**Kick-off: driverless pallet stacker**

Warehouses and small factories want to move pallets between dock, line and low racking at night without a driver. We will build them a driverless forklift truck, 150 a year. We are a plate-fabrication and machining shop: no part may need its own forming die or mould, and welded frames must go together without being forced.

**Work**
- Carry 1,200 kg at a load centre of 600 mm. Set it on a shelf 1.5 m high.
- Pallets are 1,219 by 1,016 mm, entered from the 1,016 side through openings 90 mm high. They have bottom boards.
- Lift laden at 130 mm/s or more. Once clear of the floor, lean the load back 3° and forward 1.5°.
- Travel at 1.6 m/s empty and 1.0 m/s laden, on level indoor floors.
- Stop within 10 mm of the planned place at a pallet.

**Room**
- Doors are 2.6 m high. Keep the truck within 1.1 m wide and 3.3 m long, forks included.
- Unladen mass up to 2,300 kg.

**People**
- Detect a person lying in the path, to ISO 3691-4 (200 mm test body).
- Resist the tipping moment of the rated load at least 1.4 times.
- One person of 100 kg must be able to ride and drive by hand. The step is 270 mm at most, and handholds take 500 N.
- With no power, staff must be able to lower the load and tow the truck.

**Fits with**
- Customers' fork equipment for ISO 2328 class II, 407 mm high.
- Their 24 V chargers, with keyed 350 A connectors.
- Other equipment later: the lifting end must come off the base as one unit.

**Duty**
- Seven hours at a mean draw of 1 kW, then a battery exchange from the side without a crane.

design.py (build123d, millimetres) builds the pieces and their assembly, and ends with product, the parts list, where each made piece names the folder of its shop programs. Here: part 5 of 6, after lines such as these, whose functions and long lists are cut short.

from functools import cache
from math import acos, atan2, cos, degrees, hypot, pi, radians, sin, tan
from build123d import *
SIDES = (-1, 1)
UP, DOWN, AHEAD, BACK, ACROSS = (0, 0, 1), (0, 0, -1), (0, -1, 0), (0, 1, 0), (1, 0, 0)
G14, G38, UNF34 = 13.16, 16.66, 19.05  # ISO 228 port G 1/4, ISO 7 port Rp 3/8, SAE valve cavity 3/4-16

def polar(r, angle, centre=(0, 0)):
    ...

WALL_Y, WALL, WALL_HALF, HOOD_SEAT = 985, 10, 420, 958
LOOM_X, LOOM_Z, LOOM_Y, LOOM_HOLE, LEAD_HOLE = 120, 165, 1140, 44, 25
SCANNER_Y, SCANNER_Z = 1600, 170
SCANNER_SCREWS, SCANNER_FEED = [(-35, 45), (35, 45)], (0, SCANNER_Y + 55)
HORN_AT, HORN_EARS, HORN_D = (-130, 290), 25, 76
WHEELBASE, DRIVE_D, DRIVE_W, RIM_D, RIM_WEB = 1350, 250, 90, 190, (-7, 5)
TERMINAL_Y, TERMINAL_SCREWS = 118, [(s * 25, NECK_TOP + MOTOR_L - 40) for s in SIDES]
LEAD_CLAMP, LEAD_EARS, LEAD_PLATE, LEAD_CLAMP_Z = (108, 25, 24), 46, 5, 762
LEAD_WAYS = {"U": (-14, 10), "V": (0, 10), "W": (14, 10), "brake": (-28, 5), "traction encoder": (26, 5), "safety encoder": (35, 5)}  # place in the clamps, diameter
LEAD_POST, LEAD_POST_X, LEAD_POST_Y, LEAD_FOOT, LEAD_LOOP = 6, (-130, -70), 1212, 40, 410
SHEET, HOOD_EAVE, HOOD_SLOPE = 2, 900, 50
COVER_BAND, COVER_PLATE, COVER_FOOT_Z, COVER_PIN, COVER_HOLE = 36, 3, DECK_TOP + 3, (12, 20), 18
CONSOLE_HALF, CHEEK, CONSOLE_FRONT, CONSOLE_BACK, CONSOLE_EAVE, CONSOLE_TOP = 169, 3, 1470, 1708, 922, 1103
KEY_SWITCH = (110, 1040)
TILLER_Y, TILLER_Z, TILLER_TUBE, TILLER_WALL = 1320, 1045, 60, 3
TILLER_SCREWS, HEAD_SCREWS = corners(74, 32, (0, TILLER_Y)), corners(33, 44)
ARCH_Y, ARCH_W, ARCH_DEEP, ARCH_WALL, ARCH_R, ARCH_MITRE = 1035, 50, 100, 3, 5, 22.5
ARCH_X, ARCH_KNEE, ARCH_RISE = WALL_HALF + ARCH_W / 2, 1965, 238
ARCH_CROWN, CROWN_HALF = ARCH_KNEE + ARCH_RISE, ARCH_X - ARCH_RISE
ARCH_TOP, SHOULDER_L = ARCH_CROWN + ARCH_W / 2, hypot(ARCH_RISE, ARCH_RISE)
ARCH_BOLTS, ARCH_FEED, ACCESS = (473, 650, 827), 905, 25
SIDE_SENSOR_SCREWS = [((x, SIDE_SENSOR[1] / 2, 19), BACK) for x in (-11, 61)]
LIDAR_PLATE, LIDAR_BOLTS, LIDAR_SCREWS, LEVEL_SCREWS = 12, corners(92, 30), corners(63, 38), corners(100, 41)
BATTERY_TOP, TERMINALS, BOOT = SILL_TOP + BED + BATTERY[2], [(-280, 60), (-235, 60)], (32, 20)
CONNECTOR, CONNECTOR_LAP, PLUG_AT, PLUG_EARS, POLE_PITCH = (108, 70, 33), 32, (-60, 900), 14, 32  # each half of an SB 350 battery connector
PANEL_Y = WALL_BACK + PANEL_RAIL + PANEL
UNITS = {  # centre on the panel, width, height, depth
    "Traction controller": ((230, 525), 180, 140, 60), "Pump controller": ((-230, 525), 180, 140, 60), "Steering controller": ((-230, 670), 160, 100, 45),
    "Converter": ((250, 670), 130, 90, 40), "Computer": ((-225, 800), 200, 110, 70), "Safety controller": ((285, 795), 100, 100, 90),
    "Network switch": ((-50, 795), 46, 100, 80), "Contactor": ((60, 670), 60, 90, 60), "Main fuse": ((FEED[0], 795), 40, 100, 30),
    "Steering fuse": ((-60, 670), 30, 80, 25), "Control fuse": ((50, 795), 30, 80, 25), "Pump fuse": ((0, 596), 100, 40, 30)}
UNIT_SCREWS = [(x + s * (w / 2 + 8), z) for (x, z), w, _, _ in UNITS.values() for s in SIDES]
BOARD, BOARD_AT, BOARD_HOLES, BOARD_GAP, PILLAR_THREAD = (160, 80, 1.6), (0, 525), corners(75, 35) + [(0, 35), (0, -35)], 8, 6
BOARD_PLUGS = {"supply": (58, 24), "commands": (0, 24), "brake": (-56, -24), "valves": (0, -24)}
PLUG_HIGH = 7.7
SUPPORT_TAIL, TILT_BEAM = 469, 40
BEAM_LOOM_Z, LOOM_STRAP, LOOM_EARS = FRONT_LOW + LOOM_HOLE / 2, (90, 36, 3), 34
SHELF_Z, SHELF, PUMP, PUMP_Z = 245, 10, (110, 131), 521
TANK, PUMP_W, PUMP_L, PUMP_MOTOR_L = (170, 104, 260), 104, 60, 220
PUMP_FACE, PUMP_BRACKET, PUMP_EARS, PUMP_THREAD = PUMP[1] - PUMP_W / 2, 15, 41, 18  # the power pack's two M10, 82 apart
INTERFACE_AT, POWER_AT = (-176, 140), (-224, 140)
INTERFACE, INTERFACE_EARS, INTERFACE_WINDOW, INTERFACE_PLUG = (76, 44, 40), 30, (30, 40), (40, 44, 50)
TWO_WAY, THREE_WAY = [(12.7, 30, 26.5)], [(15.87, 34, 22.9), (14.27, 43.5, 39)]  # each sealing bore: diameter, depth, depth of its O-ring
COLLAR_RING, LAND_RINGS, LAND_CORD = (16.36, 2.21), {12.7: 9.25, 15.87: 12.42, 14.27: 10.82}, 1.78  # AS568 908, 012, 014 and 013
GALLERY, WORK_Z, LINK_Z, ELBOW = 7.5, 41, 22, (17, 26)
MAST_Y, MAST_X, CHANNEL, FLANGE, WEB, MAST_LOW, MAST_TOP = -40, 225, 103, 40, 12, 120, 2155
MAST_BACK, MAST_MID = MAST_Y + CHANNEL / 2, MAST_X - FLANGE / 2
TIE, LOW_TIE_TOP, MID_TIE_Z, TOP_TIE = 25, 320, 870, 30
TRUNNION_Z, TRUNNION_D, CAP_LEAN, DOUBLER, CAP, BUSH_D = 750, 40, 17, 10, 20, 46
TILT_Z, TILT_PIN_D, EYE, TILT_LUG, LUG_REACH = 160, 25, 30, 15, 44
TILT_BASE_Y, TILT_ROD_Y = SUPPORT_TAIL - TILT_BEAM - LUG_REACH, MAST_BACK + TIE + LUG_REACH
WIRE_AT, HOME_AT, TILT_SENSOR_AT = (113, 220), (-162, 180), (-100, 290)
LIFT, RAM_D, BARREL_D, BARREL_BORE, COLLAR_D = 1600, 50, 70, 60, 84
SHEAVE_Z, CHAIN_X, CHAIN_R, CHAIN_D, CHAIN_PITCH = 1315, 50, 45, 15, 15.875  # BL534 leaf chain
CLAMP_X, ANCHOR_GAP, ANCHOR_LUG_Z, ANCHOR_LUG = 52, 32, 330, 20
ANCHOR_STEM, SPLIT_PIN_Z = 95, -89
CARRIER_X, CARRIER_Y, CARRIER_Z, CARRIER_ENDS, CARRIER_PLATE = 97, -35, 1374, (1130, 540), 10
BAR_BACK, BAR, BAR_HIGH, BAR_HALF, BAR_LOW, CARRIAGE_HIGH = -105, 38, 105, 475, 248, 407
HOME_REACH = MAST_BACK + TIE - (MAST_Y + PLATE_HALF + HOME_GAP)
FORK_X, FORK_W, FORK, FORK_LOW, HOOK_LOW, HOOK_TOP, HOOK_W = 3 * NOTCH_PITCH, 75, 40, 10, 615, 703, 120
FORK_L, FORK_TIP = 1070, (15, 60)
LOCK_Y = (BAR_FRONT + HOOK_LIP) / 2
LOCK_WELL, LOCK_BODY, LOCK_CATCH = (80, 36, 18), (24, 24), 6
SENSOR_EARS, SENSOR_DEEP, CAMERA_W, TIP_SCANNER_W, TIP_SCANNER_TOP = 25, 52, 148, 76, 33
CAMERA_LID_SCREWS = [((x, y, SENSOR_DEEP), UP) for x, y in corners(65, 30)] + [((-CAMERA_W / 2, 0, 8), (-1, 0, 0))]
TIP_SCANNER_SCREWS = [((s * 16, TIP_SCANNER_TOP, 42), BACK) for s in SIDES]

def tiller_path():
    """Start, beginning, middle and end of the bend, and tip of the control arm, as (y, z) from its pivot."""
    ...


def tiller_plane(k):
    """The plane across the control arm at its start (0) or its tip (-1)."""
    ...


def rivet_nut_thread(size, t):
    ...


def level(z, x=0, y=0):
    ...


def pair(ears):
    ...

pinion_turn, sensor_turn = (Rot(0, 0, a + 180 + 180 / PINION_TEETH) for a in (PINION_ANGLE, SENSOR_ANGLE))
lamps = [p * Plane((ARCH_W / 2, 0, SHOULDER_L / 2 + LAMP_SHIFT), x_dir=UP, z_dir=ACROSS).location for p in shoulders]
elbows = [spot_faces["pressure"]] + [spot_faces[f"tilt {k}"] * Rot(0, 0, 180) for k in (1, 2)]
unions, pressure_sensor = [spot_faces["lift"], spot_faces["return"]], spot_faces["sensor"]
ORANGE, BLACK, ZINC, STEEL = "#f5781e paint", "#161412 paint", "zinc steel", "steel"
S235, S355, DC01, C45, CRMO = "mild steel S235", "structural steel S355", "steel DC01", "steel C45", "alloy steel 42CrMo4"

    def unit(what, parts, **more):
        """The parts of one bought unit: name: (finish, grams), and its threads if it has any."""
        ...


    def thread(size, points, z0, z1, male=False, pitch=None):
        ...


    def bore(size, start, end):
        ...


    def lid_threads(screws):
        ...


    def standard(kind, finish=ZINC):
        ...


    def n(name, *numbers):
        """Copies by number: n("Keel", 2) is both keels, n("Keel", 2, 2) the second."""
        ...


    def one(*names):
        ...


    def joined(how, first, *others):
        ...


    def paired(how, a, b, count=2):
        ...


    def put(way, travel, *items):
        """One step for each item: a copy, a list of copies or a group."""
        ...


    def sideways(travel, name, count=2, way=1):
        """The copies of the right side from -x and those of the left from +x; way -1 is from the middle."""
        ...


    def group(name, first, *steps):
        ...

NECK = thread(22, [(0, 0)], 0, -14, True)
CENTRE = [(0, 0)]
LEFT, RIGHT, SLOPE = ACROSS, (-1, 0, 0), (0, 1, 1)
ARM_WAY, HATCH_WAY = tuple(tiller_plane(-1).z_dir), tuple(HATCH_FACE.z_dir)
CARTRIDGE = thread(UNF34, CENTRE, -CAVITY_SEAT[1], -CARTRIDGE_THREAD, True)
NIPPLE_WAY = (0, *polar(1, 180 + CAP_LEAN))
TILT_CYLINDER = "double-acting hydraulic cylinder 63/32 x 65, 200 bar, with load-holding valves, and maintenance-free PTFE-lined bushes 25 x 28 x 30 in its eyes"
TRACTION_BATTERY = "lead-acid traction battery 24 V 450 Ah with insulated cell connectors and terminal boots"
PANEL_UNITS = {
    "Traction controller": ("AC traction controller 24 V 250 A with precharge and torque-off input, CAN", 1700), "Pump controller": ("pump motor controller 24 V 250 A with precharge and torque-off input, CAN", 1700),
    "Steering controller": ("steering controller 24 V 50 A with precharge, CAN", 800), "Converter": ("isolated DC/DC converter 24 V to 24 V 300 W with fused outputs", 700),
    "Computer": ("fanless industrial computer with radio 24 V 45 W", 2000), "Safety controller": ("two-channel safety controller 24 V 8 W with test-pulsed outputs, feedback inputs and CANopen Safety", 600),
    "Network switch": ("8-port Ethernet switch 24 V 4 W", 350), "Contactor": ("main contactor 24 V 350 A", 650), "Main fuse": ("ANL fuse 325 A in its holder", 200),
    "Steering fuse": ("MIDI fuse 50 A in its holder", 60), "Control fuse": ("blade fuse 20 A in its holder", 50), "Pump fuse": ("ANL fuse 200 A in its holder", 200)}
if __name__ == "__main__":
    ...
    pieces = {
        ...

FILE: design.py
        **unit("split cable clamp for 3 x 10 and 3 x 5", {"Lead clamp": ("black plastic", 60)}, material="PA6"),
        **unit("axial fan 92 x 92, 24 V 8 W, 150 m3/h, with filter mat and finger guard", {"Fan": ("black plastic", 220)}),
        **unit("horn and travel sounder 24 V 5 W, 105 dB", {"Horn": ("black plastic", 180, thread(5, pair(HORN_EARS), 0, 12))}),
        **unit("key switch 24 V 20 A", {"Key switch": ("chrome", 90, NECK)}),
        **unit(TILT_CYLINDER, {"Tilt barrel": (BLACK, 3600), "Tilt rod": ("chrome", 1900)}, material=C45),
        **unit(TILT_CYLINDER, {"Tilt bush": ("phosphor bronze", 29)}, material="sintered bronze"),
        **unit("grease nipple DIN 71412 A M6", {"Grease nipple": (ZINC, 3, thread(6, CENTRE, 0, -5.5, True))}),
        **unit("hydraulic power pack 24 V 3 kW, 9 L/min, with check valve, relief valve at 18 MPa and filter", {
            "Oil tank": ("white plastic", 4500), "Pump motor": (BLACK, 11000),
            "Gear pump": ("aluminium", 2600, *[bore(10, [x, -PUMP_W / 2, PUMP_L / 2], [x, PUMP_THREAD - PUMP_W / 2, PUMP_L / 2]) for x, _ in pair(PUMP_EARS)])}),
        **unit("three-way solenoid cartridge valve, size 08, 3/4-16, 24 V 20 W", {"Tilt valve": ("black plastic", 300, CARTRIDGE)}),
        **unit("normally closed double-blocking solenoid poppet valve, size 08, 3/4-16, 24 V 20 W", {"Lift valve": ("black plastic", 300, CARTRIDGE)}),
        **unit("normally closed proportional poppet valve, pressure compensated, 0.3 to 9 L/min, size 08, 3/4-16, 24 V 20 W, with CAN driver and manual override knob", {"Lowering valve": ("black plastic", 380, CARTRIDGE)}),
        **unit("bleed nipple M6", {"Bleed nipple": (ZINC, 5, thread(6, CENTRE, 2, -6, True))}),
        **unit("adjustable hose elbow G 1/4 with O-ring and retaining ring, ISO 1179-3", {"Hose elbow": (ZINC, 70, thread(G14, CENTRE, 0, -10, True))}),
        **unit("hose fitting G 1/4 with captive face seal, ISO 1179-2", {"Hose fitting": (ZINC, 45, thread(G14, CENTRE, 0, -10, True))}),
        **unit("pressure sensor G 1/4 with captive face seal, 250 bar", {"Pressure sensor": ("stainless steel", 60, thread(G14, CENTRE, 0, -10, True))}),
        **unit("hose burst valve R 3/8, taper thread", {"Burst valve": (ZINC, 110, thread(G38, CENTRE, 0, -11, True))}),
        **unit("polyurethane rod seal 50 x 58 x 7", {"Rod seal": ("#2050b0 rubber", 6)}, material="TPU"),
        **unit("polyurethane wiper seal 50 x 56 x 4", {"Rod wiper": ("#2050b0 rubber", 3)}, material="TPU"),
        **unit("leaf chain anchor M16 with BL534 end links", {"Chain anchor": ("blackened steel", 340, thread(16, CENTRE, 0, -ANCHOR_STEM, True))}, material=CRMO),
        **unit("split pin ISO 1234 4 x 25", {"Split pin": (ZINC, 3)}, material="cold-heading steel C10C", set=True),
        **unit("cable carrier end bracket 25 x 45", {"Carrier end": ("black plastic", 50)}, material="PA6-GF30"),
        **unit("bonded polyurethane tread 150 x 88", {"Load tyre": ("#77726a plastic", 700)}),
        **unit("bonded polyurethane tread 250 x 90", {"Drive tyre": ("#77726a plastic", 2300)}),
        **unit("sealed ball bearing 6207-2RS", {"Wheel bearing inner": (STEEL, 100), "Wheel bearing outer": (STEEL, 190)}, material="bearing steel 100Cr6"),
        **unit("sealed double-row cylindrical roller bearing for sheaves SL04 5005 PP, 25 x 47 x 30, greased for life", {"Sheave bearing inner": (STEEL, 75), "Sheave bearing outer": (STEEL, 165)}, material="bearing steel 100Cr6"),
        **unit("sealed mast roller bearing 35 x 78.3 x 20, tread 26 wide, greased for life", {"Roller inner": (STEEL, 140), "Roller outer": (STEEL, 580)}, material="bearing steel 100Cr6"),
        **unit("circlip DIN 471 25 x 1.2", {"Circlip 25": ("blackened steel", 2)}, material="spring steel", flexible=True),
        **unit("circlip DIN 471 35 x 1.5", {"Circlip 35": ("blackened steel", 4)}, material="spring steel", flexible=True),
        **unit("parallel key DIN 6885 6 x 6 x 36", {"Pinion key": (STEEL, 10)}, material=C45),
        **unit("parallel key DIN 6885 3 x 3 x 36", {"Encoder key": (STEEL, 2.5)}, material=C45),
        **unit("large washer 4.3 x 15 x 1.2", {"Encoder washer": (ZINC, 1.5)}, material=DC01),
        **unit(f"forged long-shank fork to drawing, {FORK_W} x {FORK} x {FORK_L}, drop {BAR_LOW - FORK_LOW} under the carriage, hooks for ISO 2328 class II, 600 kg at 600, tested to ISO 2330", {
            "Fork": (BLACK, 32700), "Fork hook": (BLACK, 4870, thread(LOCK_BODY[0], [(0, LOCK_Y)], HOOK_TOP - LOCK_WELL[2], HOOK_TOP - LOCK_WELL[2] - LOCK_BODY[1])), "Lower hook": (BLACK, 480)}, material=CRMO),
        **unit("indexing plunger M24 x 2 with knob", {"Lock body": ("blackened steel", 55, thread(LOCK_BODY[0], CENTRE, 0, 3 - LOCK_BODY[1], True)), "Fork lock": ("blackened steel", 80)}, material=C45),
        **unit("button head screw ISO 7380 M12 x 30", {"Backrest bolt": (ZINC, 36, thread(12, CENTRE, 0, -30, True))}, material=C45),
        **unit("battery bed roller 40 x 60 on needle bearings, 200 kg", {"Roller cradle": (ZINC, 390), "Battery roller": (ZINC, 530)}, material=S235),
        **unit(TRACTION_BATTERY, {"Battery": (BLACK, 400000)}, material=S235),
        **unit(TRACTION_BATTERY, {"Terminal boot": ("black rubber", 10)}, material="rubber EPDM"),
        **unit("keyed two-part battery connector SB 350, 350 A, with pull handle", {"Battery connector": ("red plastic", 330), "Battery plug": ("red plastic", 420)}),
        **unit("keyed modular connector, 42 signals and 4 Ethernet links", {"Attachment socket": ("grey plastic", 220), "Attachment plug": ("grey plastic", 140)}),
        **unit("keyed power connector, 2 x 350 A", {"Power socket": ("grey plastic", 300), "Power plug": ("grey plastic", 200)}),
        **{name: part for key, (what, grams) in PANEL_UNITS.items() for name, part in unit(what, {key: ("aluminium" if grams > 690 else "dark grey plastic", grams)}).items()},
        **unit("brass pillar M3 x 8", {"Board pillar": ("brass", 2, thread(3, CENTRE, 0, -PILLAR_THREAD, True), thread(3, CENTRE, BOARD_GAP, 1))}),
        **unit("safety laser scanner 24 V 7 W", {"Rear scanner": ("#f0c010 paint", 1000, *[bore(6, [x, 0, z], [x, 12, z]) for x, z in SCANNER_SCREWS]), "Rear scanner optic": ("black plastic", 150)}),
        **unit("360 degree navigation lidar 24 V 10 W", {"Lidar base": ("#35b89a paint", 450), "Lidar body": ("black plastic", 300), "Lidar window": ("#6a0c10 plastic", 60)}),
        **unit("three-colour signal lamp with sounder 24 V 4 W", {"Signal lamp": ("chrome", 250), "Red lens": ("#a01818 plastic", 25), "Amber lens": ("#ffb020 plastic", 25), "Green lens": ("#3a7030 plastic", 25)}),
        **unit("blue spot lamp 24 V 6 W", {"Spot lamp": (BLACK, 400, bore(8, [0, -62, 0], [0, -48, 0]))}),
        **unit("amber marker lamp 24 V 2 W", {"Corner lamp": ("#ffb020 plastic", 70)}),
        **unit("radio strip antenna", {"Antenna": ("stainless steel", 60)}),
        **unit("side obstacle sensor 24 V 2 W", {"Side sensor": ("black plastic", 180, lid_threads(SIDE_SENSOR_SCREWS))}),
        **unit("12 inch touch display 24 V 15 W", {"Display": ("dark grey plastic", 1500), "Display glass": ("#101820 plastic", 200)}),
        **unit("tiller head with steering sensor, centring spring and twist grips, CAN", {"Control base": ("black plastic", 400, thread(6, HEAD_SCREWS, 0, 12)), "Control head": ("black plastic", 1200)}),
        **unit("emergency stop button, two channels, 24 V", {"Stop button": ("chrome", 90, NECK), "Stop knob": ("#b01018 plastic", 15), "Stop collar": ("#f2c40f plastic", 4)}),
        **unit("lit start button 24 V", {"Start button": ("chrome", 50, NECK), "Start lens": ("#30e060 plastic", 5)}),
        **unit("ultrasonic sensor 24 V", {"Sonar": ("black plastic", 60, NECK)}),
        **unit("keyed panel socket with plug", {"Panel socket": ("black plastic", 50, NECK)}),
        **unit("panel nut M22 x 1.5", {"Panel nut": (ZINC, 10, thread(22, CENTRE, 0, 6))}),
        **unit("inductive switch M12 x 1, 24 V", {"Centre switch": ("chrome", 30, thread(12, CENTRE, 0, -30, True, 1))}),
        **unit("long inductive safety switch M12 x 1, range 4 mm, 24 V, with two OSSD outputs and angled plug", {"Home switch": ("chrome", 35, thread(12, CENTRE, 0, -HOME_REACH, True, 1))}),
        **unit("rider switch mat 24 V", {"Rider switch": ("#d8a808 plastic", 1700)}),
        **unit("two-channel draw-wire safety encoder 2 m, 24 V, CANopen Safety", {"Height encoder": ("aluminium", 450)}),
        **unit("two-channel safety inclinometer 24 V, CANopen Safety", {"Inclinometer": ("black plastic", 90)}),
        **unit("3D time-of-flight camera 24 V 5 W", {"Mast camera": ("#f5901e plastic", 250), "Mast camera window": ("#401018 plastic", 4)}),
        **unit("pallet camera 24 V 10 W", {"Pallet camera": ("stainless steel", 900, thread(5, pair(SENSOR_EARS), 0, 12), lid_threads(CAMERA_LID_SCREWS)), "Pallet camera window": ("#a01818 plastic", 2)}),
        **unit("fork-side safety scanner 24 V 4 W", {"Fork scanner": ("stainless steel", 450, thread(5, pair(SENSOR_EARS), 0, 12)), "Fork scanner optic": ("black plastic", 60)}),
        **unit("pallet lidar 24 V 4 W", {
            "Pallet lidar": ("stainless steel", 400, thread(5, pair(SENSOR_EARS), 0, 12), lid_threads(TIP_SCANNER_SCREWS)), "Pallet lidar optic": ("black plastic", 40), "Pallet lidar cap": ("stainless steel", 90)}),
        **unit("cable grommet 44", {"Grommet": ("black rubber", 7)}, material="rubber EPDM"),
        **unit("slit cable bush 44 x 40 with two flanges", {"Loom bush": ("black rubber", 25)}, material="rubber EPDM"),
        **unit("grommet 18 x 12", {"Cover grommet": ("black rubber", 2)}, material="rubber EPDM"),
        **unit("screw-in locating pin 12 x 20, M8, with taper nose", {"Cover pin": (ZINC, 19, thread(8, CENTRE, 0, -10, True))}, material=C45),
        **unit("snap-in recessed pull for a 37 x 60 opening", {"Cover pull": ("black plastic", 10)}, material="PA6"),
        **unit("cable grommet 25", {"Lead grommet": ("black rubber", 3)}, material="rubber EPDM"),
        **unit("cable grommet 22", {"Crown grommet": ("black rubber", 2)}, material="rubber EPDM"),
        **unit("cable grommet 11", {"Spot grommet": ("black rubber", 1)}, material="rubber EPDM"),
        **unit("blanking plug 25", {"Arch plug": ("black rubber", 3)}, material="rubber EPDM"),
        **unit("tube end plug 60 x 60 with cable grommet", {"Arm grommet": ("black rubber", 25)}, material="rubber EPDM"),
        **unit("self-adhesive cable clip 5", {"Cable clip": ("black plastic", 2)}, material="PA6"),
        **unit("laminated glass 490 x 140 x 4", {"Guard glass": ("clear", 680)}, material="glass"),
        **unit("shim washer DIN 988 35 x 45 x 2", {"Wheel shim": (STEEL, 10)}, material=DC01),
        **unit("shim washer DIN 988 40 x 50 x 2", {"Trunnion shim": (STEEL, 11)}, material=DC01),
        **unit("shim washer DIN 988 20 x 28 x 1", {"Pad shim": (STEEL, 2)}, material=DC01),
        **{name: part for key, size, t in (("Bezel nut", 4, SHEET), ("Hatch nut", 4, SHEET), ("Sensor nut", 4, ARCH_WALL), ("Lamp nut", 5, ARCH_WALL), ("Console nut", 6, CHEEK))
           for name, part in unit(f"blind rivet nut M{size}, thin head, for {t} mm", {key: (ZINC, size - 3, thread(size, CENTRE, *rivet_nut_thread(size, t)))}, material="cold-heading steel C10C", set=True).items()},

        # Screws are class 8.8, those of mast supports and trunnion caps 10.9, those of gland and piston 12.9. All that have no lock nut go in with threadlocker.
        **standard("ISO4762 M3x6")("Board screw"), **standard("ISO4762 M4x12")("Encoder screw"), **standard("ISO4762 M4x35")("Side sensor screw"), **standard("ISO4762 M4x55")("Camera screw"),
        **standard("ISO4762 M4x50")("Fan screw"), **standard("ISO4762 M5x30")("Lead clamp screw"), **standard("ISO10642 M6x20")("Pinion screw"),
        **standard("ISO4762 M5x12")("Unit screw"), **standard("ISO4762 M5x20")("Lamp screw", "Horn screw"), **standard("ISO4762 M5x16")("Lidar screw", "Levelling screw", "Low sensor screw"), **standard("ISO4762 M5x35")("Carrier screw"),
        **standard("ISO4762 M6x16")("Panel screw", "Angle encoder screw", "Switch bracket screw", "Camera bracket screw", "Lead bracket screw", "Lead post screw", "Tilt keeper screw"),
        **standard("ISO4762 M6x20")("Keeper screw", "Steering screw", "Scanner screw", "Control head screw"), **standard("ISO4762 M6x30")("Console screw"),
        **standard("ISO4762 M6x35")("Inclinometer screw"), **standard("ISO4762 M6x35", finish="blackened steel")("Gland screw"),
        **standard("ISO4762 M6x40")("Connector screw"), **standard("ISO4762 M6x50")("Attachment socket screw"),
        **standard("ISO4762 M6x65")("Brake bolt"), **standard("ISO4762 M6x70")("Height encoder screw"), **standard("ISO4762 M6x75")("Lidar bolt"),
        **standard("ISO4762 M8x12")("Spot lamp screw"), **standard("ISO4762 M8x16")("Strap screw", "Fork stop screw"), **standard("ISO4762 M8x20")("Hanger screw"),
        **standard("ISO4762 M8x25")("Arm foot screw", "Index screw"), **standard("ISO4762 M8x30")("Clamp screw"), **standard("ISO4762 M8x35")("Motor bolt"),
        **standard("ISO4762 M10x25", finish="blackened steel")("Doubler bolt"), **standard("ISO4762 M10x35", finish="blackened steel")("Top stop screw"),
        **standard("ISO4762 M10x45")("Slewing bolt"), **standard("ISO4762 M10x50")("Stop post bolt"), **standard("ISO4762 M10x80")("Ring bolt"),
        **standard("ISO4762 M12x20")("Arch bolt"), **standard("ISO4762 M12x35", finish="blackened steel")("Piston screw"), **standard("ISO7089 M12")("Piston washer"),
        **standard("ISO4762 M12x35")("Seat bolt"), **standard("ISO4762 M12x110", finish="blackened steel")("Crosshead screw"),
        **standard("ISO7380 M4x8")("Sensor lid screw", "Side lid screw"), **standard("ISO7380 M4x10")("Encoder end screw"),
        **standard("ISO7380 M4x12")("Bezel screw", "Hatch screw"), **standard("ISO7380 M4x20")("Antenna screw"), **standard("ISO7380 M5x8")("Blanking screw"), **standard("ISO7380 M5x12")("Head end screw", "Cradle screw"),
        **standard("ISO7380 M6x12")("Hood screw", "Bulkhead screw"), **standard("ISO7380 M6x16")("Lid screw", "Loom strap screw"), **standard("ISO7380 M6x60")("Spot bracket screw"),
        **standard("ISO7380 M8x20")("Guard screw", "Manifold screw"),
        **standard("ISO4017 M10x30")("Retainer bolt", "Pump bolt"), **standard("ISO4017 M10x45")("Cap bolt"), **standard("ISO4017 M10x10", finish="brass")("Earth stud"),
        **standard("ISO4017 M12x25")("Wheel bolt", "Trunnion bolt"), **standard("ISO4017 M16x40")("Support bolt"),
        **standard("ISO4017 M16x140")("Arm bolt"), **standard("ISO4017 M20x50")("Ballast bolt"),
        **standard("ISO10511 M4")("Camera nut"), **standard("ISO7040 M6")("Lidar nut", "Spot bracket nut"), **standard("ISO7040 M16")("Arm nut"),
        **standard("ISO4032 M16")("Anchor nut"), **standard("ISO4035 M16")("Anchor lock nut"),
        **standard("ISO2338 16x36", STEEL)("Support dowel"), **standard("ISO2338 10x50", STEEL)("Cap dowel"),
        **{name: {"bought": f"ORING {bore}x{cord}", "finish": "black rubber", "material": "rubber NBR"} for name, (bore, cord) in {
            "Gland O-ring": (55, 3), "Collar O-ring": COLLAR_RING,
            **{land + " O-ring": (LAND_RINGS[d], LAND_CORD) for land, (d, _, _) in zip(("Nose", "Upper land", "Lower land"), TWO_WAY + THREE_WAY)}}.items()},
    }

    bodies = {
        "chassis": one("Floor"),
        "right wheel": one("Load hub", "Load tyre") + n("Wheel bearing outer", 2),
        "left wheel": one("Load hub-2", "Load tyre-2") + n("Wheel bearing outer", 3, 4),
        "drive unit": one("Drive gearbox", "Ring gear", "Slewing inner ring", "Traction stator", "Stop arm", "Brake", "Speed encoder", "Lead bracket", "Lead clamp")
        + n("Ring bolt", 8) + n("Motor bolt", 4) + n("Brake bolt", 3) + n("Release screw", 2) + n("Encoder screw", 2) + n("Lead bracket screw", 2) + n("Lead clamp screw", 2),
        "drive wheel": one("Gearbox output", "Drive rim", "Drive tyre") + n("Wheel bolt", 5),
        "layshaft": one("Gearbox layshaft"),
        "traction rotor": one("Gearbox input", "Traction rotor", "Brake disc"),
        "steering pinion": one("Steering output", "Steering pinion", "Pinion key", "Pinion washer", "Pinion screw"),
        "steering rotor": one("Steering input", "Steering rotor"),
        "encoder pinion": one("Angle encoder shaft", "Encoder pinion", "Encoder key", "Encoder washer", "Encoder end screw"),
        "control head": one("Control head"),
        "tilt barrel": one("Tilt barrel", "Tilt bush-1"),
        "tilt rod": one("Tilt rod", "Tilt bush-2"),
        "mast": one("Lower tie", "Cylinder seat", "Middle tie", "Tie web", "Top tie", "Top gusset", "Carrier post", "Carrier end", "Height encoder", "Home switch", "Inclinometer", "Camera bracket", "Mast camera", "Mast camera window",
                    "Cylinder base", "Seat bolt", "Burst valve", "Cylinder barrel", "Cylinder collar", "Bleed nipple", "Gland", "Gland O-ring", "Rod seal", "Rod wiper", "Cylinder clamp", "Tilt pin-2", "Tilt keeper screw-2", "Circlip 25-2")
        + [c for name in ("Mast rail", "Rail rib", "Rail flange", "Rail stop", "Top stop", "Seat gusset", "Trunnion", "Trunnion shim", "Trunnion washer", "Trunnion bolt", "Carrier screw", "Height encoder screw", "Inclinometer screw",
                          "Camera bracket screw", "Camera screw", "Camera nut", "Clamp screw", "Chain anchor", "Anchor nut", "Anchor lock nut", "Split pin") for c in n(name, 2)]
        + n("Top stop screw", 4) + n("Cable clip", 3) + n("Anchor lock nut", 5, 6) + n("Tilt lug", 3, 4) + n("Gland screw", 6),
        "ram": one("Lift ram", "Lift piston", "Piston washer", "Piston screw", "Crosshead", "Chain guard", "Crosshead screw") + n("Sheave pin", 2) + n("Sheave bearing inner", 2) + n("Circlip 25", 3, 4),
        **{f"sheave {k}": one(f"Sheave-{k}", f"Sheave bearing outer-{k}") for k in (1, 2)},
        "carriage": one("Upper bar", "Lower bar", "Carrier arm", "Carrier end-2", "Backrest", "Backrest rung", "Sensor hanger", "Pallet camera", "Pallet camera window", "Fork scanner", "Fork scanner optic",
                        "Pallet lidar", "Pallet lidar optic", "Pallet lidar cap")
        + [c for name in ("Carriage plate", "Anchor lug", "Fork", "Fork hook", "Lower hook", "Lock body", "Fork lock", "Fork stop screw", "Hanger screw") for c in n(name, 2)]
        + [c for name in ("Roller stub", "Roller inner", "Circlip 35", "Pad shim", "Side pad", "Backrest bolt") for c in n(name, 4)]
        + [c for name in ("Carrier screw", "Chain anchor", "Anchor nut", "Anchor lock nut", "Split pin") for c in n(name, 3, 4)]
        + n("Anchor lock nut", 7, 8) + n("Backrest slat", 5) + n("Low sensor screw", 6) + n("Sensor lid screw", 7),
        **{f"roller {k}": n("Roller outer", k, k) for k in range(1, 5)},
    }

    # Frames are MAG welded in jigs, the hood covers and the console TIG welded and dressed; the arm's lugs are welded with the arm between them.
    # The dowel holes of keels and supports, and of supports, doublers and caps, are finished in line at assembly; each piece lists its own reaming
    # The faces that these bolts clamp are masked from the powder.
    joins = [
        *joined("weld", "Floor", "Firewall", "Left skirt", "Right skirt", "Partition", *n("Keel", 2), *n("Axle cheek", 2), *n("Wheel web", 2), *n("Front plate", 2)),
        *joined("weld", "Partition", "Hold down", *n("Battery stop", 2)),
        *joined("weld", "Firewall", "Deck", "Left skirt", "Right skirt", *n("Keel", 2), *n("Arch post", 2), *n("Hood rail", 2), *n("Panel rail", 2), "Hold down-2"),
        *joined("weld", "Deck", "Left skirt", "Right skirt", "Scanner hanger", *n("Arch post", 2), *n("Hood post", 2)),
        *joined("weld", "Left skirt", "Right skirt", "Front plate-2", "Wheel web-2", "Towing eye"), *joined("weld", "Right skirt", "Front plate-1", "Wheel web-1", "Towing eye"),
        *paired("weld", "Axle cheek", "Front plate"), *paired("weld", "Axle cheek", "Wheel web"), *paired("weld", "Keel", "Wheel web"), *paired("weld", "Hood post", "Hood rail"), *joined("weld", "Hood lid", "Lid doubler"),
        *[j for k, side in enumerate(("Right", "Left"), 1) for j in joined("weld", f"{side} hood wall", f"{side} hood cap", f"Cover foot-{k}", f"Cover rib-{k}")
          + joined("weld", f"Cover rib-{k}", f"{side} hood cap") + joined("press", f"Cover foot-{k}", *n("Cover grommet", 3 * k - 2, 3 * k)) + joined("snap", f"{side} hood wall", f"Cover pull-{k}")],
        *joined("weld", "Console", *n("Console cheek", 2)), *joined("weld", "Mast support-2", "Pump bracket"),
        *joined("weld", "Arm foot", *n("Arm lug", 2)), *joined("weld", "Control arm", "Arm collar", *n("Arm boss", 2)),
        *joined("weld", "Arch shoulder-1", "Right arch leg", "Arch crown"), *joined("weld", "Arch shoulder-2", "Left arch leg", "Arch crown"),
        *[j for support in n("Mast support", 2) for j in joined("weld", support, "Tilt beam", "Pump shelf", "Valve bar", "Head floor")],
        *joined("weld", "Tilt beam", *n("Tilt lug", 2)), *joined("weld", "Head floor", "Head cover", "Head back", *n("Grab strap", 2)), *joined("weld", "Head cover", "Head back"),
        *paired("weld", "Mast rail", "Rail rib"), *paired("weld", "Rail rib", "Rail flange"), *paired("weld", "Mast rail", "Rail stop"), *paired("weld", "Mast rail", "Trunnion"),
        *joined("weld", "Lower tie", "Cylinder seat", *n("Rail rib", 2), *n("Seat gusset", 2), *n("Tilt lug", 3, 4)), *joined("weld", "Cylinder seat", *n("Seat gusset", 2)),
        *joined("weld", "Middle tie", "Tie web", *n("Rail rib", 2)), *joined("weld", "Tie web", "Carrier post", *n("Rail rib", 2)),
        *joined("weld", "Top tie", "Top gusset", *n("Rail flange", 2)), *joined("weld", "Top gusset", *n("Rail flange", 2)),
        *joined("weld", "Cylinder barrel", "Cylinder base", "Cylinder collar"),
        *joined("weld", "Upper bar", "Carrier arm", *n("Carriage plate", 2)), *joined("weld", "Lower bar", *n("Carriage plate", 2), *n("Anchor lug", 2)),
        *joined("weld", "Carriage plate-1", *n("Roller stub", 2)), *joined("weld", "Carriage plate-2", *n("Roller stub", 3, 4)),
        *joined("weld", "Backrest", "Backrest rung", *n("Backrest slat", 5)), *joined("weld", "Backrest rung", *n("Backrest slat", 5)),
        *paired("glue", "Load hub", "Load tyre"), *joined("glue", "Drive rim", "Drive tyre"),  # a wheel maker casts the treads on a bonding coat
        *joined("press", "Load hub-1", *n("Wheel bearing outer", 2)), *joined("press", "Load hub-2", *n("Wheel bearing outer", 3, 4)),
        *joined("press", "Traction rotor", "Gearbox input", "Brake disc"), *joined("press", "Steering rotor", "Steering input"),
        *[j for k in (1, 2) for j in joined("press", f"Mast support-{k}", *n("Support dowel", 2 * k - 1, 2 * k), *n("Cap dowel", 2 * k - 1, 2 * k))], *paired("press", "Trunnion cap", "Trunnion bush"),
        *joined("press", "Crosshead", *n("Sheave pin", 2)), *paired("press", "Sheave", "Sheave bearing outer"), *paired("press", "Roller stub", "Side pad", 4),
        *joined("press", "Firewall", *n("Grommet", 3)), *joined("press", "Deck", *n("Grommet", 4, 5)), *joined("press", "Tilt beam", *n("Loom bush", 2)),
        *[[*one(wall, grommet), "press"] for wall, grommet in zip(("Floor", "Deck", "Head floor", *n("Arch post", 2)), n("Lead grommet", 5))],
        *joined("stake", "Head cover", *n("Hatch nut", 4)),
        *joined("stake", "Console", *n("Bezel nut", 4)), *joined("stake", "Right hood wall", *n("Bezel nut", 5, 6)), *joined("stake", "Left hood wall", *n("Bezel nut", 7, 8)), *joined("stake", "Right arch leg", *n("Sensor nut", 4)),
        *[j for k in (1, 2) for wall, nuts in (("Console cheek", "Console nut"), ("Arch shoulder", "Lamp nut")) for j in joined("stake", f"{wall}-{k}", *n(nuts, 2 * k - 1, 2 * k))],
        *joined("press", "Right arch leg", "Spot grommet", *n("Arch plug", 3)), *joined("press", "Left arch leg", *n("Arch plug", 4, 6)), *joined("press", "Arch crown", "Crown grommet"), *joined("press", "Control arm", "Arm grommet"),
        *paired("snap", "Tilt pin", "Circlip 25"), *joined("snap", "Sheave pin-1", "Circlip 25-3"), *joined("snap", "Sheave pin-2", "Circlip 25-4"), *paired("snap", "Roller stub", "Circlip 35", 4),
        *joined("glue", "Rider switch", "Floor", "Mat"), *joined("glue", "Head back", "Back pad"), *joined("glue", "Bulkhead panel", "Guard glass", *n("Knee pad", 2)), *joined("glue", "Rail rib", *n("Cable clip", 3)),
        *joined("rests", "Battery", *n("Battery roller", 8)),
    ]

    order = [
        {"put": one("Floor")},
        *put(BACK, 50, "Firewall"), *put(DOWN, 200, n("Keel", 2), n("Axle cheek", 2), n("Wheel web", 2)), *put(AHEAD, 50, n("Front plate", 2)), *put(LEFT, 500, "Left skirt"), *put(RIGHT, 500, "Right skirt"),
        *put(UP, 600, "Deck"), *put(DOWN, 220, "Scanner hanger"), *put(BACK, 50, "Towing eye"),
        *put(UP, 50, "Partition", n("Hood post", 2)), *put(BACK, 50, n("Battery stop", 2), "Hold down-1"), *put(AHEAD, 50, "Hold down-2"),
        *put(BACK, 100, n("Panel rail", 2)), *sideways(100, "Arch post"), *put(UP, 50, n("Hood rail", 2)),
        *put(DOWN, 350, n("Ballast plate", 2)), *put(UP, 60, n("Ballast bolt", 6), n("Cover pin", 6)),  # the chassis is welded, milled and coated by now
        *put(AHEAD, 20, n("Grommet", 3)), *put(UP, 20, n("Grommet", 4, 5), "Lead grommet-2"), *put(DOWN, 20, "Lead grommet-1"), *put(LEFT, 20, "Lead grommet-4"), *put(RIGHT, 20, "Lead grommet-5"), *sideways(30, "Earth stud"),
        *[step for k, way in ((1, RIGHT), (2, LEFT)) for back in [(-way[0], 0, 0)] for step in group(
            f"wheel {k}", f"Load hub-{k}", put(way, 100, f"Load tyre-{k}"), put(back, 30, one(f"Wheel bearing inner-{2 * k - 1}", f"Wheel bearing outer-{2 * k - 1}")), put(way, 90, f"Wheel spacer-{k}"),
            put(way, 30, one(f"Wheel bearing inner-{2 * k}", f"Wheel bearing outer-{2 * k}"), f"Outer spacer-{k}"), put(back, 20, f"Wheel shim-{2 * k}", f"Wheel shim-{2 * k - 1}")) + put(DOWN, 200, f"@wheel {k}")],
        *sideways(200, "Load axle", way=-1), *sideways(30, "Keeper screw", way=-1),
        *put(DOWN, 300, one("Rear scanner", "Rear scanner optic"), "Horn", n("Fan", 2)), *put(AHEAD, 30, n("Scanner screw", 2), n("Horn screw", 2)), *put(DOWN, 60, n("Fan screw", 8)),

        *put(UP, 50, *[one(f"Roller cradle-{k}", f"Battery roller-{k}") for k in range(1, 9)]), *put(UP, 20, n("Cradle screw", 16)),
        *group("electronics", "Electronics panel", put(BACK, 30, one(*PANEL_UNITS), n("Unit screw", len(UNIT_SCREWS)), n("Board pillar", 6), "Output board", n("Board screw", 6))),
        {"put": ["@electronics"], "path": [[0, 130, 0], [900, 0, 0]]}, *put(BACK, 30, n("Panel screw", 6)),
        *group("drive", one("Drive gearbox", "Gearbox output", "Gearbox layshaft", "Gearbox input"), group("drive wheel", "Drive rim", put(RIGHT, 100, "Drive tyre")), put(RIGHT, 100, "@drive wheel", n("Wheel bolt", 5)),
               put(UP, 120, "Ring gear", one("Slewing inner ring", "Slewing outer ring"), n("Ring bolt", 8))),
        *put(DOWN, 450, "@drive"), *put(UP, 60, n("Slewing bolt", 6)),
        *put(UP, 700, one("Traction stator", "Traction rotor")), *put(BACK, 60, "Stop arm"), *put(UP, 45, n("Motor bolt", 4)),
        *put(UP, 100, one("Brake", "Brake disc") + n("Release screw", 2), n("Brake bolt", 3), "Speed encoder", n("Encoder screw", 2)),
        *group("lead bracket", "Lead bracket", put(AHEAD, 40, "Lead clamp-1", n("Lead clamp screw", 2))), *put(UP, 150, "@lead bracket"), *put(BACK, 25, n("Lead bracket screw", 2)),
        *group("gearhead", one("Steering gearbox", "Steering output", "Steering input"), put(tuple(pinion_turn.x_axis.direction), 60, "Pinion key")), *put(UP, 700, "@gearhead"), *put(UP, 30, n("Steering screw", 4), one("Steering stator", "Steering rotor"), n("Steering screw", 5, 8)),
        *put(DOWN, 60, "Steering pinion", "Pinion washer", "Pinion screw"),
        *group("lead post", "Lead post", put(AHEAD, 40, "Lead clamp-2", n("Lead clamp screw", 3, 4))), *put(UP, 30, "@lead post", n("Lead post screw", 2)),
        *group("angle encoder", one("Angle encoder", "Angle encoder shaft"), put(tuple(sensor_turn.x_axis.direction), 40, "Encoder key")),
        *put(UP, 110, "@angle encoder"), *put(UP, 30, n("Angle encoder screw", 2)), *put(DOWN, 60, "Encoder pinion", "Encoder washer", "Encoder end screw"),
        *put(UP, 60, n("Stop post", 2), n("Stop post bolt", 2), "Switch bracket", n("Switch bracket screw", 2)), *put(BACK, 40, "Centre switch"),
        *put(DOWN, 150, n("Guard side", 2)), *put(BACK, 100, "Guard nose"), *sideways(30, "Guard screw", 8),
        *group("console", "Console", sideways(30, "Console cheek"), sideways(20, "Console nut", 4), put(SLOPE, 20, n("Bezel nut", 4)),
               put(RIGHT, 50, "Panel socket-1"), put(LEFT, 50, "Panel socket-2"), put(AHEAD, 50, "Panel socket-3", "Key switch"),
               put(LEFT, 45, "Panel nut-11"), put(RIGHT, 45, "Panel nut-12"), put(BACK, 45, n("Panel nut", 13, 14)), put(SLOPE, 60, one("Display", "Display glass"), n("Bezel screw", 4))),
        *put(BACK, 300, "@console"), *sideways(35, "Console screw", 4),
        *group("arch", "Arch crown", put(RIGHT, 60, "Arch shoulder-1"), put(LEFT, 60, "Arch shoulder-2"), put(DOWN, 60, "Right arch leg", "Left arch leg"), put(AHEAD, 20, "Crown grommet"),
               put(UP, 30, "Lidar plate", n("Levelling screw", 4)), put(DOWN, 60, n("Arch sleeve", 3, 6), "Lidar strap"), put(UP, 90, n("Lidar bolt", 4)), put(DOWN, 20, n("Lidar nut", 4)), put(UP, 30, one("Lidar base", "Lidar body", "Lidar window"), n("Lidar screw", 4)),
               *[put((s, 0, 1), 50, n("Lamp nut", 2 * k - 1, 2 * k), one(*[f"{name}-{k}" for name in ("Signal lamp", "Red lens", "Amber lens", "Green lens")]), n("Lamp screw", 2 * k - 1, 2 * k)) for k, s in enumerate(SIDES, 1)],
               sideways(20, "Blanking screw", 4, -1), put(LEFT, 60, n("Arch sleeve", 2), "Spot grommet", "Spot bracket"), put(RIGHT, 70, n("Spot bracket screw", 2)), put(LEFT, 20, n("Spot bracket nut", 2)),
               put(UP, 30, "Spot lamp"), put(DOWN, 20, "Spot lamp screw"),
               put(AHEAD, 30, n("Sensor nut", 2), "Antenna", n("Antenna screw", 2)), put(BACK, 40, n("Sensor nut", 3, 4), "Side sensor", n("Side sensor screw", 2)), put(RIGHT, 20, n("Side lid screw", 2))),
        *put(UP, 600, "@arch"), *sideways(80, "Arch bolt", 6), *sideways(20, "Arch plug", 6),
        *group("bulkhead", "Tilt beam", put(AHEAD, 30, n("Tilt lug", 2)), sideways(30, "Mast support"), put(AHEAD, 300, "Pump shelf", "Pump bracket"), put(BACK, 30, "Valve bar"), put(UP, 30, "Head floor"), sideways(100, "Grab strap"),
               put(AHEAD, 110, "Head cover"), put(BACK, 30, "Head back", "Back pad"), put(DOWN, 20, "Lead grommet-3"),
               put(HATCH_WAY, 20, n("Hatch nut", 4), "Head hatch", n("Hatch screw", 4))),
        *put(AHEAD, 600, "@bulkhead"), *put(DOWN, 110, n("Support shim", 2)), *sideways(50, "Support dowel", 4, -1), *sideways(50, "Support bolt", 8, -1), *put(UP, 25, n("Strap screw", 2)),
        *[step for k, way in ((1, RIGHT), (2, LEFT)) for step in group(
            f"head end {k}", f"Head end-{k}", put(way, 50, one(f"Stop button-{k + 2}", f"Stop knob-{k + 2}", f"Stop collar-{k}"), one(f"Start button-{k + 2}", f"Start lens-{k + 2}")),
            put((-way[0], 0, 0), 50, one(f"Panel nut-{k + 2}", f"Panel nut-{k + 6}"))) + put(way, 60, f"@head end {k}", n("Head end screw", 2 * k - 1, 2 * k))],
        *put(BACK, 150, one("Oil tank", "Gear pump", "Pump motor"), "Attachment socket", "Power socket"), *put(AHEAD, 40, n("Pump bolt", 2)),
        *put(DOWN, 60, n("Loom bush", 2), n("Loom strap", 2), n("Loom strap screw", 4)),
        *put(UP, 60, n("Attachment socket screw", 4)), {"put": one("Power plug"), "path": [[0, 0, -16], [60, 0, 0], [0, 0, -60]]}, *put(DOWN, 60, "Attachment plug"),
        *group("valve block", "Manifold",
               *[group(f"valve {k}", valve, put(DOWN, 50, f"Collar O-ring-{k}", *rings)) + put(UP, 80, f"@valve {k}") for k, (valve, *rings) in enumerate((
                   ("Lowering valve", "Nose O-ring-1"), *[(f"Tilt valve-{k}", f"Upper land O-ring-{k}", f"Lower land O-ring-{k}") for k in (1, 2)], ("Lift valve", "Nose O-ring-2")), 1)],
               put(DOWN, 20, "Hose fitting-1"), put(LEFT, 20, "Hose fitting-2", "Pressure sensor"), put(RIGHT, 20, "Hose elbow-1"), put(AHEAD, 20, n("Hose elbow", 2, 3))),
        *put(AHEAD, 300, "@valve block"), *put(BACK, 60, n("Manifold screw", 2)),
        *group("service panel", "Bulkhead panel", put(AHEAD, 20, "Guard glass"), put(BACK, 20, n("Knee pad", 2))), *put(BACK, 60, "@service panel", n("Bulkhead screw", 8)),
        *put(AHEAD, 500, one("Tilt barrel", "Tilt rod") + n("Tilt bush", 2)), *put(RIGHT, 80, "Tilt pin-1", "Tilt keeper screw-1"), *put(LEFT, 15, "Circlip 25-1"),
        *group("mast", "Lower tie", put(AHEAD, 30, "Cylinder seat", n("Seat gusset", 2)), put(BACK, 30, n("Tilt lug", 3, 4)),
               *[group(f"upright {k}", f"Rail rib-{k}", put(AHEAD, 30, f"Mast rail-{k}"), put(BACK, 30, f"Rail flange-{k}"), put(DOWN, 30, f"Rail stop-{k}"), put(way, 30, f"Trunnion-{k}"))
                 + put(way, 60, f"@upright {k}") for k, way in ((1, RIGHT), (2, LEFT))],
               put(UP, 1400, "Middle tie", "Tie web"), put(UP, 100, "Carrier post"), put(BACK, 30, "Top gusset", "Top tie"), put(RIGHT, 30, n("Cable clip", 3)), put(LEFT, 40, "Carrier end-1", n("Carrier screw", 2)),
               put(AHEAD, 80, "Height encoder", n("Height encoder screw", 2)), put(BACK, 50, "Home switch", "Inclinometer", n("Inclinometer screw", 2)),
               put(UP, 30, "Camera bracket", n("Camera bracket screw", 2)), put(RIGHT, 60, one("Mast camera", "Mast camera window"), n("Camera screw", 2)), put(LEFT, 15, n("Camera nut", 2)),
               group("cylinder", "Cylinder barrel", put(DOWN, 30, "Cylinder base"), put(UP, 30, "Cylinder collar"), put(BACK, 20, "Burst valve", "Bleed nipple"),
                     group("ram", "Lift ram", put(DOWN, 40, "Lift piston", "Piston washer", "Piston screw")), put(UP, 900, "@ram"),
                     group("gland", "Gland", put(UP, 40, "Rod seal", "Rod wiper"), put(DOWN, 30, "Gland O-ring")), put(UP, 120, "@gland", n("Gland screw", 6))),
               put(AHEAD, 150, "@cylinder", "Cylinder clamp", n("Clamp screw", 2)), put(DOWN, 50, "Seat bolt"),
               group("carriage", "Lower bar", put(BACK, 30, n("Anchor lug", 2), n("Carriage plate", 2)), put(AHEAD, 30, "Upper bar"), put(BACK, 30, "Carrier arm"), sideways(40, "Roller stub", 4),
                     *[put(way, 40, n("Roller inner", k, k + 1) + n("Roller outer", k, k + 1), n("Circlip 35", k, k + 1), n("Pad shim", k, k + 1), n("Side pad", k, k + 1)) for k, way in ((1, RIGHT), (3, LEFT))],
                     put(RIGHT, 40, "Carrier end-2", n("Carrier screw", 3, 4)), put(BACK, 30, "Sensor hanger", n("Hanger screw", 2)),
                     put(AHEAD, 70, one("Pallet camera", "Pallet camera window"), one("Fork scanner", "Fork scanner optic"), one("Pallet lidar", "Pallet lidar optic", "Pallet lidar cap")), put(BACK, 25, n("Low sensor screw", 6)),
                     put(AHEAD, 20, n("Sensor lid screw", 4)), put(RIGHT, 20, "Sensor lid screw-5"), put(UP, 20, n("Sensor lid screw", 6, 7), n("Fork stop screw", 2))),
               put(UP, 2200, "@carriage"), sideways(40, "Top stop", way=-1), sideways(45, "Top stop screw", 4, -1),
               group("crosshead", "Crosshead", sideways(30, "Sheave pin"),
                     *[group(f"sheave {k}", f"Sheave-{k}", put((-way[0], 0, 0), 40, one(f"Sheave bearing inner-{k}", f"Sheave bearing outer-{k}"))) + put(way, 40, f"@sheave {k}", f"Circlip 25-{k + 2}") for k, way in ((1, RIGHT), (2, LEFT))]),
               put(UP, 130, "@crosshead", "Chain guard", "Crosshead screw"),
               *[group(f"anchor {k}", f"Chain anchor-{k}", put(DOWN, 80, f"Anchor lock nut-{k}")) + put(UP, 80, f"@anchor {k}") for k in range(1, 5)],
               [{"put": n(name, k, k), "path": [[0, 0, -drop], [s * 20, 25, 0], [0, 0, -30], [0, 200, 0]] if k - first < 2 else [[0, 0, -drop], [0, 18, 0], [s * 32, 0, 0], [0, 0, 160], [0, -300, 0]]}
                for name, first, drop in (("Anchor nut", 1, 46), ("Anchor lock nut", 5, 32)) for k, s in enumerate(SIDES * 2, first)],
               put(BACK, 30, n("Split pin", 4))),
        {"put": ["@mast"], "path": [[0, *polar(70, 180 + CAP_LEAN)], [0, -300, 0]]},
        *put(RIGHT, 80, "Tilt pin-2", "Tilt keeper screw-2"), *put(LEFT, 15, "Circlip 25-2"), *sideways(60, "Cap dowel", 4), *sideways(40, "Doubler"), *sideways(35, "Doubler bolt", 8),
        *[step for k, way in ((1, RIGHT), (2, LEFT)) for step in group(f"cap {k}", f"Trunnion cap-{k}", put((-way[0], 0, 0), 30, f"Trunnion bush-{k}"), put(NIPPLE_WAY, 15, f"Grease nipple-{k}")) + put(way, 40, f"@cap {k}")],
        *sideways(55, "Cap bolt", 8), *sideways(20, "Trunnion shim"), *sideways(20, "Trunnion washer"), *sideways(35, "Trunnion bolt"),
        *[step for k, way in ((1, RIGHT), (2, LEFT)) for step in put(way, 320, one(f"Fork-{k}", f"Fork hook-{k}", f"Lower hook-{k}")) + put(UP, 70, one(f"Lock body-{k}", f"Fork lock-{k}"))],
        *group("backrest", "Backrest", put(AHEAD, 80, "Backrest rung", n("Backrest slat", 5))), *put(UP, 600, "@backrest"), *sideways(40, "Backrest bolt", 4),
        *[step for k, (side, s) in enumerate(zip(("Right", "Left"), SIDES), 1) for step in group(
            f"cover {k}", f"{side} hood wall", put(UP, 30, f"{side} hood cap"), put(DOWN, 30, f"Cover foot-{k}"), put(AHEAD, 30, f"Cover rib-{k}"),
            put(UP, 20, n("Cover grommet", 3 * k - 2, 3 * k)), put((s, 0, 0), 30, f"Cover pull-{k}"), put(UP, 50, one(f"Stop button-{k}", f"Stop knob-{k}"), one(f"Start button-{k}", f"Start lens-{k}")),
            put(DOWN, 50, one(f"Panel nut-{k}", f"Panel nut-{k + 4}")), put(BACK, 50, f"Sonar-{k}"), put(AHEAD, 50, f"Panel nut-{k + 8}"),
            put((s, 1, 0), 20, n("Bezel nut", 2 * k + 3, 2 * k + 4), f"Corner lamp-{k}", n("Bezel screw", 2 * k + 3, 2 * k + 4))) + [{"put": [f"@cover {k}"], "path": [[0, 0, COVER_PIN[1] + 5], [s * 300, 0, 0]]}]],
        *put(UP, 300, n("Hood screw", 6)), *group("lid", "Hood lid", put(DOWN, 20, "Lid doubler")), {"put": ["@lid"], "path": [[0, 0, 20], [0, -500, 0]]}, *put(UP, 300, n("Lid screw", 6)),
        *group("arm bracket", "Arm foot", put(UP, 30, n("Arm lug", 2))), *put(UP, 30, "@arm bracket", n("Arm foot screw", 4)),
        *group("control arm", "Control arm", sideways(30, "Arm boss"), put(ARM_WAY, 30, "Arm collar", one("Control base", "Control head")), put([-v for v in ARM_WAY], 25, n("Control head screw", 4)),
               put(tuple(-tiller_plane(0).z_dir), 20, "Arm grommet")),
        *put(UP, 120, "@control arm"), *put(RIGHT, 150, "Arm bolt"), *put(LEFT, 30, "Arm nut"), *sideways(35, "Index screw"),
        *put(AHEAD, 60, "Battery connector", n("Connector screw", 2)), *put(UP, 30, "Rider switch", "Mat"),
        *put(RIGHT, 900, one("Battery") + n("Terminal boot", 2)), *put(UP, 40, n("Battery retainer", 2), n("Retainer bolt", 4)), *put(RIGHT, CONNECTOR_LAP + 10, "Battery plug"),
    ]

    def lead(d, finish, *points, body="chassis"):
        """A cable along straight runs, bent at four diameters; a name among the points is the body that carries those after it."""
        run = []
        for p in points:
            if isinstance(p, str):
                body = p
            else:
                run.append((body, Vector(*p)))
        ways = [b - a for (_, a), (_, b) in zip(run, run[1:])]
        through = [(*run[0], ways[0])]
        for k, ((owner, p), a, b) in enumerate(zip(run[1:], ways, ways[1:])):
            setback = min(4 * d * tan(radians(a.get_angle(b)) / 2) + d / 2, a.length * (0.49 if k else 0.95), b.length * (0.49 if k < len(ways) - 2 else 0.95))
            through += [(owner, p - a.normalized() * setback, a), (owner, p + b.normalized() * setback, b)]
        through.append((*run[-1], ways[-1]))
        return {"d": d, "finish": finish, "through": [[owner, [round(v, 1) for v in p], [round(v, 3) for v in way.normalized()]] for owner, p, way in through]}

    def over_ram(d, finish, start, centre, end):
        """Up from the mast, round a half circle that rides on the ram, and down to the carriage."""
        reach = Vector(centre[0] - start[0], centre[1] - start[1], 0)
        return {"d": d, "finish": finish, "through": [
            ["mast", start, UP], ["ram", (*start[:2], centre[2]), UP], ["ram", (*centre[:2], centre[2] + reach.length), tuple(reach.normalized())], ["ram", (*end[:2], centre[2]), DOWN], ["carriage", end, DOWN]]}

    def port(name, row, dx=0, reach=LOOM_Y + 10):
        """A unit's upper (1) or lower (-1) plug, and the point behind it where its lead turns."""
        (x, z), _, h, deep = UNITS[name]
        return [(x + dx, PANEL_Y + deep + 8, z + row * (h / 2 - 12)), (x + dx, reach, z + row * (h / 2 - 12))]

    def board_port(plug, reach=LOOM_Y - 30):
        dx, dz = BOARD_PLUGS[plug]
        return [(BOARD_AT[0] + dx, PANEL_Y + BOARD_GAP + BOARD[2] + PLUG_HIGH, BOARD_AT[1] + dz), (BOARD_AT[0] + dx, reach, BOARD_AT[1] + dz)]

    def link(d, finish, a, b, *between):
        return lead(d, finish, *a, *between, *b[::-1])

    def round_loop(finish, name, start, *end):
        """Up through the clamp on the post, over the motor in a free arch LEAD_LOOP long, and down through the clamp on the motor.
        The clamps are furthest apart straight ahead, 256, and close to 184 at either lock, where the arch has swung 35 degrees and is twisted by 20."""
        (x, d), (_, high, deep), (foot_x, _, foot_z) = LEAD_WAYS[name], LEAD_CLAMP, start[-1]
        y, mouth, rung = LEAD_POST_Y - deep / 2, LEAD_CLAMP_Z + high / 2, LEAD_CLAMP_Z - 59 + 0.75 * x
        r = (WHEELBASE + clamp_y - y) / 2
        fixed = lead(d, finish, *start, (foot_x, y, foot_z), (foot_x, y, rung), (x, y, rung), (x, y, mouth - high))
        arch = [["chassis", (x, y, mouth), UP], ["chassis", (x, y + r, round(mouth + r + (LEAD_LOOP - pi * r) / 2, 1)), BACK]]
        turning = lead(d, finish, (x, WHEELBASE + clamp_y, mouth), *[(u, WHEELBASE + v, z) for u, v, z in end], body="drive unit")
        return {**fixed, "through": fixed["through"] + arch + turning["through"]}

    def under_floor(x, dz=0):
        return [(x, LOOM_Y - dz, 467), (x, LOOM_Y - dz, LOOM_Z + dz)]

    def through_beam(x, dz=0):
        return [*under_floor(x, dz), (x, SUPPORT_TAIL + 150, LOOM_Z + dz), (x, SUPPORT_TAIL + 50, BEAM_LOOM_Z + dz)]

    def to_socket(d, finish, start, dx, dz):
        """At its own place in the signal loom, under the floor and over the tilt cylinder to the attachment plug."""
        x, y, z = LOOM_X + dx, INTERFACE_AT[1] + 0.7 * dx, SHELF_Z - 21 + dz
        return lead(d, finish, *start, *through_beam(x, dz), (x, y, BEAM_LOOM_Z + dz), (x, y, z), (INTERFACE_AT[0] + INTERFACE_PLUG[0] / 2, y, z))

    def past_drive(z, y):
        """Low beside the drive, clear of the loop."""
        return [(152, LOOM_Y + 30, z), (152, y, z)]

    def to_nose(z, dx, dy, *end):
        x, y = SCANNER_FEED[0] + dx, SCANNER_FEED[1] + dy
        return [*past_drive(z, y), (x, y, z), *(((x, y, end[0][2]), *end) if end else [(x, y, SCANNER_Z + 92)])]

    def to_key(dx):
        return [(125 + dx, 1210, 905), (125 + dx, CONSOLE_FRONT + 30, 905), (KEY_SWITCH[0] + dx, CONSOLE_FRONT + 30, 950), (KEY_SWITCH[0] + dx, CONSOLE_FRONT + 30, KEY_SWITCH[1] - 10)]

    def to_lidar(dx, dy, plug):
        z = ARCH_TOP + LIDAR_PLATE + 20
        return [*up_arch(1, dy, ARCH_KNEE), (CROWN_HALF, ARCH_Y + dy, ARCH_CROWN), (dx, ARCH_Y + dy, ARCH_CROWN), (dx, ARCH_Y - 105, ARCH_CROWN), (plug, ARCH_Y - 105, z), (plug, ARCH_Y - 69, z)]

    def point(place, *local):
        return tuple((place * Pos(*local)).position)

    def up_arch(s, dy, top):
        return [(s * 350, LOOM_Y + 10, ARCH_FEED), (s * 350, ARCH_Y + dy, ARCH_FEED), (s * ARCH_X, ARCH_Y + dy, ARCH_FEED), (s * ARCH_X, ARCH_Y + dy, top)]

    def from_socket(dx, dy, z):
        return [(INTERFACE_AT[0] + dx, INTERFACE_AT[1] + dy, SHELF_Z + SHELF + INTERFACE[2]), (INTERFACE_AT[0] + dx, INTERFACE_AT[1] + dy, z)]

    def to_carriage(finish, dy, sensor, *turn):
        """From the attachment socket through the cable carrier to a fork sensor."""
        y, (x, z) = CARRIER_Y + dy, sensor
        top, low = (-CARRIER_X, y, CARRIER_ENDS[0] + 25), (CARRIER_X, y, CARRIER_ENDS[1] + 25)
        rise = lead(4, finish, *from_socket(14, dy - 22, 480), "mast", (-CARRIER_X, y, 620), top)
        fall = lead(4, finish, low, (CARRIER_X, y, 480), (CARRIER_X + dy, BAR_BACK + 15, 400), (CARRIER_X + dy, BAR_BACK + 15, 200), *turn, (x, BAR_BACK + 15, z), (x, BAR_BACK, z), body="carriage")
        return {**rise, "through": rise["through"] + over_ram(4, finish, top, (0, y, CARRIER_Z), low)["through"][1:-1] + fall["through"]}

    RED, DARK, GREY, GREEN, YELLOW = "red rubber", "black rubber", "grey rubber", "#30b030 rubber", "#e8c020 rubber"
    battery_top, pole_y, poles = BATTERY_TOP + 10, WALL_Y - CONNECTOR[2] / 2, [PLUG_AT[1] - s * POLE_PITCH / 2 for s in SIDES]
    socket_end, plug_end = PLUG_AT[0] + CONNECTOR[0] / 2, PLUG_AT[0] + CONNECTOR_LAP - 1.5 * CONNECTOR[0]
    pressure_port, *tilt_ports = [point(p, 0, ELBOW[1], ELBOW[0]) for p in elbows]
    lift_port, return_port = [point(p, 0, 0, 28) for p in unions]
    clamp_y = TERMINAL_Y - LEAD_CLAMP[2] / 2
    chain_end = ANCHOR_GAP + 25 + 4 * CHAIN_PITCH + CHAIN_D / 2
    lamp_feed = lambda s, lift: tuple((lamps[s > 0] * level(lift)).position)
    arm_run = [(0, TILLER_Y + y, TILLER_Z + z) for y, z in tiller_path()]

    # Supply rails
    #   24 V power, 325 A: battery > two-part keyed connector > main fuse > contactor (350 A) > traction controller (250 A peak), and by a 200 A fuse the pump controller, in 50 mm2; by a 50 A fuse and 10 mm2 the steering controller.
    #   The battery's half of the connector pulls out by its handle: that isolates the truck, and frees the battery for the charger's connector or for exchange.
    #   Neither pole touches the frame; the earth studs bond it for charging and take a static strap.
    #   24 V keyed, 20 A fuse ahead of the contactor > key switch > converter, and the key inputs of the three controllers, which precharge their capacitors before the contactor closes.
    #   24 V control, 12 A: isolated converter, each output fused > computer, safety controller, switch, output board, fans, lidar, rear scanner and attachment socket.
    #   24 V switched, 6.3 A fuse: output board. Two force-guided relays, one on each channel of the safety controller, break the plus and the return of all five coils; five low-side switches lie between them.
    #   The safety controller reads back the relays' break contacts, the switched plus and each coil's return, at every start and every halt, and won't start on a welded contact, a shorted switch or a shorted core.
    #   The brake's coil is clamped at 53 V or more, and lets go in about 60 ms. The board's four plugs are of four different kinds, so none fits another's header.
    # Loads and inputs
    #   Traction motor: traction controller, three 25 mm2 leads. Brake (1.7 A): output board. Speed encoder: one lead to the traction controller, one to the safety controller. All six in the loop over the drive.
    #   Steering motor: steering controller. Angle encoder: one lead to the steering controller, one to the safety controller. Centre switch: safety controller.
    #   Pump motor: pump controller, through the power loom and the power socket. Four valves (0.8 A each): output board, through the signal loom; the lowering valve takes its flow, 5 to 150 mm/s, by CAN.
    #   Attachment socket, 28 of its 42 contacts: valves 5, supply 2, CAN 2, stop buttons 4, start buttons 4, fork scanner's safety outputs and field inputs 6, home switch 2, pressure sensor 2, screen 1.
    #   Height encoder and inclinometer: safety controller, by CANopen Safety. Home switch: safety controller, two channels.
    #   Mast camera, pallet camera, pallet lidar and fork scanner: one Ethernet link each to the network switch; those on the carriage through the cable carrier.
    #   Lidar and rear scanner: converter and network switch. Display, antenna, sonars, service sockets and control head: computer. Lamps and horn: safety controller's signal outputs.
    #   Four stop buttons, both scanners' safety outputs and the rider switch: safety controller, which takes the torque off traction and pump, drops the contactor and both relays of the output board, so the brake closes and the valves shut.
    #   Two fans blow filtered air up through the deck along the electronics panel; it leaves past the motor by two holes in the nose.
    # Limits that the safety controller holds, by height encoder, home switch, inclinometer, pressure sensor, speed encoder and rider switch
    #   Forks first: 1.8 m/s only empty, with the forks within 40 of the bottom (height encoder and home switch agree) and the mast within 0.5 degrees of upright.
    #   The fork scanner's plane then lies under 175 for 2.5 m ahead, and meets a person lying down (ISO 3691-4: 200). Higher, tilted or laden, it only creeps at 0.3 m/s, with the sounder on.
    #   Hood first, where the rear scanner sees and the weight loads the braked wheel: up to 300 of lift, 1.8 m/s empty and 1.1 m/s laden; above that 0.3 m/s.
    #   With a rider on the mat the mast tilts only while the rider holds the control head.
    # Without power
    #   The knob on the lowering valve, behind the bulkhead panel, lets a load down at the valve's compensated rate, from the rider's platform.
    #   The brake's two red screws, under a side cover, free the wheel for towing. At each start the truck drives against its brake, and won't run if they were left in.
    #   A 12 mm wrench on top of the steering motor sets the wheel while the truck stands; a rigid bar pins to the eye on the nose.
    # The two looms to the attachment are threaded from their plugs' end, lugs and small plugs first, and laid into the tilt beam's slots from below.
    # Cables and hoses are tied to the plates along their runs; the ties are left out
    cables = [
        *[over_ram(CHAIN_D, "blackened steel", (x, MAST_Y + CHAIN_R, MID_TIE_Z + TIE + chain_end), (x, MAST_Y, SHEAVE_Z), (x, MAST_Y - CHAIN_R, ANCHOR_LUG_Z + ANCHOR_LUG + chain_end)) for x, _ in pair(CHAIN_X)],  # leaf chains, without their links
        *[over_ram(30, "black plastic", (-CARRIER_X, y, CARRIER_ENDS[0] + 25), (0, y, CARRIER_Z), (CARRIER_X, y, CARRIER_ENDS[1] + 25)) for y in (CARRIER_Y - 9, CARRIER_Y + 9)],  # cable carrier, without its links
        lead(1, STEEL, (WIRE_AT[0], MAST_BACK - 28, WIRE_AT[1] + 42), "carriage", (WIRE_AT[0], MAST_BACK - 28, CARRIER_ENDS[1] - 25), body="mast"),  # draw wire

        # Hoses: pressure, return, lift, and both sides of the tilt cylinder
        lead(12, DARK, (PUMP[0] - 74, PUMP[1], PUMP_Z + 40), (-8, PUMP[1], PUMP_Z + 40), (-8, 174, 670), (pressure_port[0], 174, 690), (*pressure_port[:2], 790), pressure_port),
        lead(12, DARK, return_port, (52, *return_port[1:]), (40, 70, 800), (-24, 100, 660), (-24, PUMP[1], PUMP_Z + 14), (PUMP[0] - 74, PUMP[1], PUMP_Z + 14)),
        lead(12, DARK, lift_port, (*lift_port[:2], 690), (0, 130, 450), "mast", (0, 130, LOW_TIE_TOP + 22), (0, MAST_Y + BARREL_D / 2 + 45, LOW_TIE_TOP + 22)),
        *[lead(9, DARK, start, (*start[:2], 450), (x, y, 330), (x, y, TILT_Z), "tilt barrel", (x, TILT_BASE_Y - along, TILT_Z), (-54, TILT_BASE_Y - along, TILT_Z))
          for start, x, y, along in ((tilt_ports[0], -88, 122, 165), (tilt_ports[1], -98, 160, 88))],
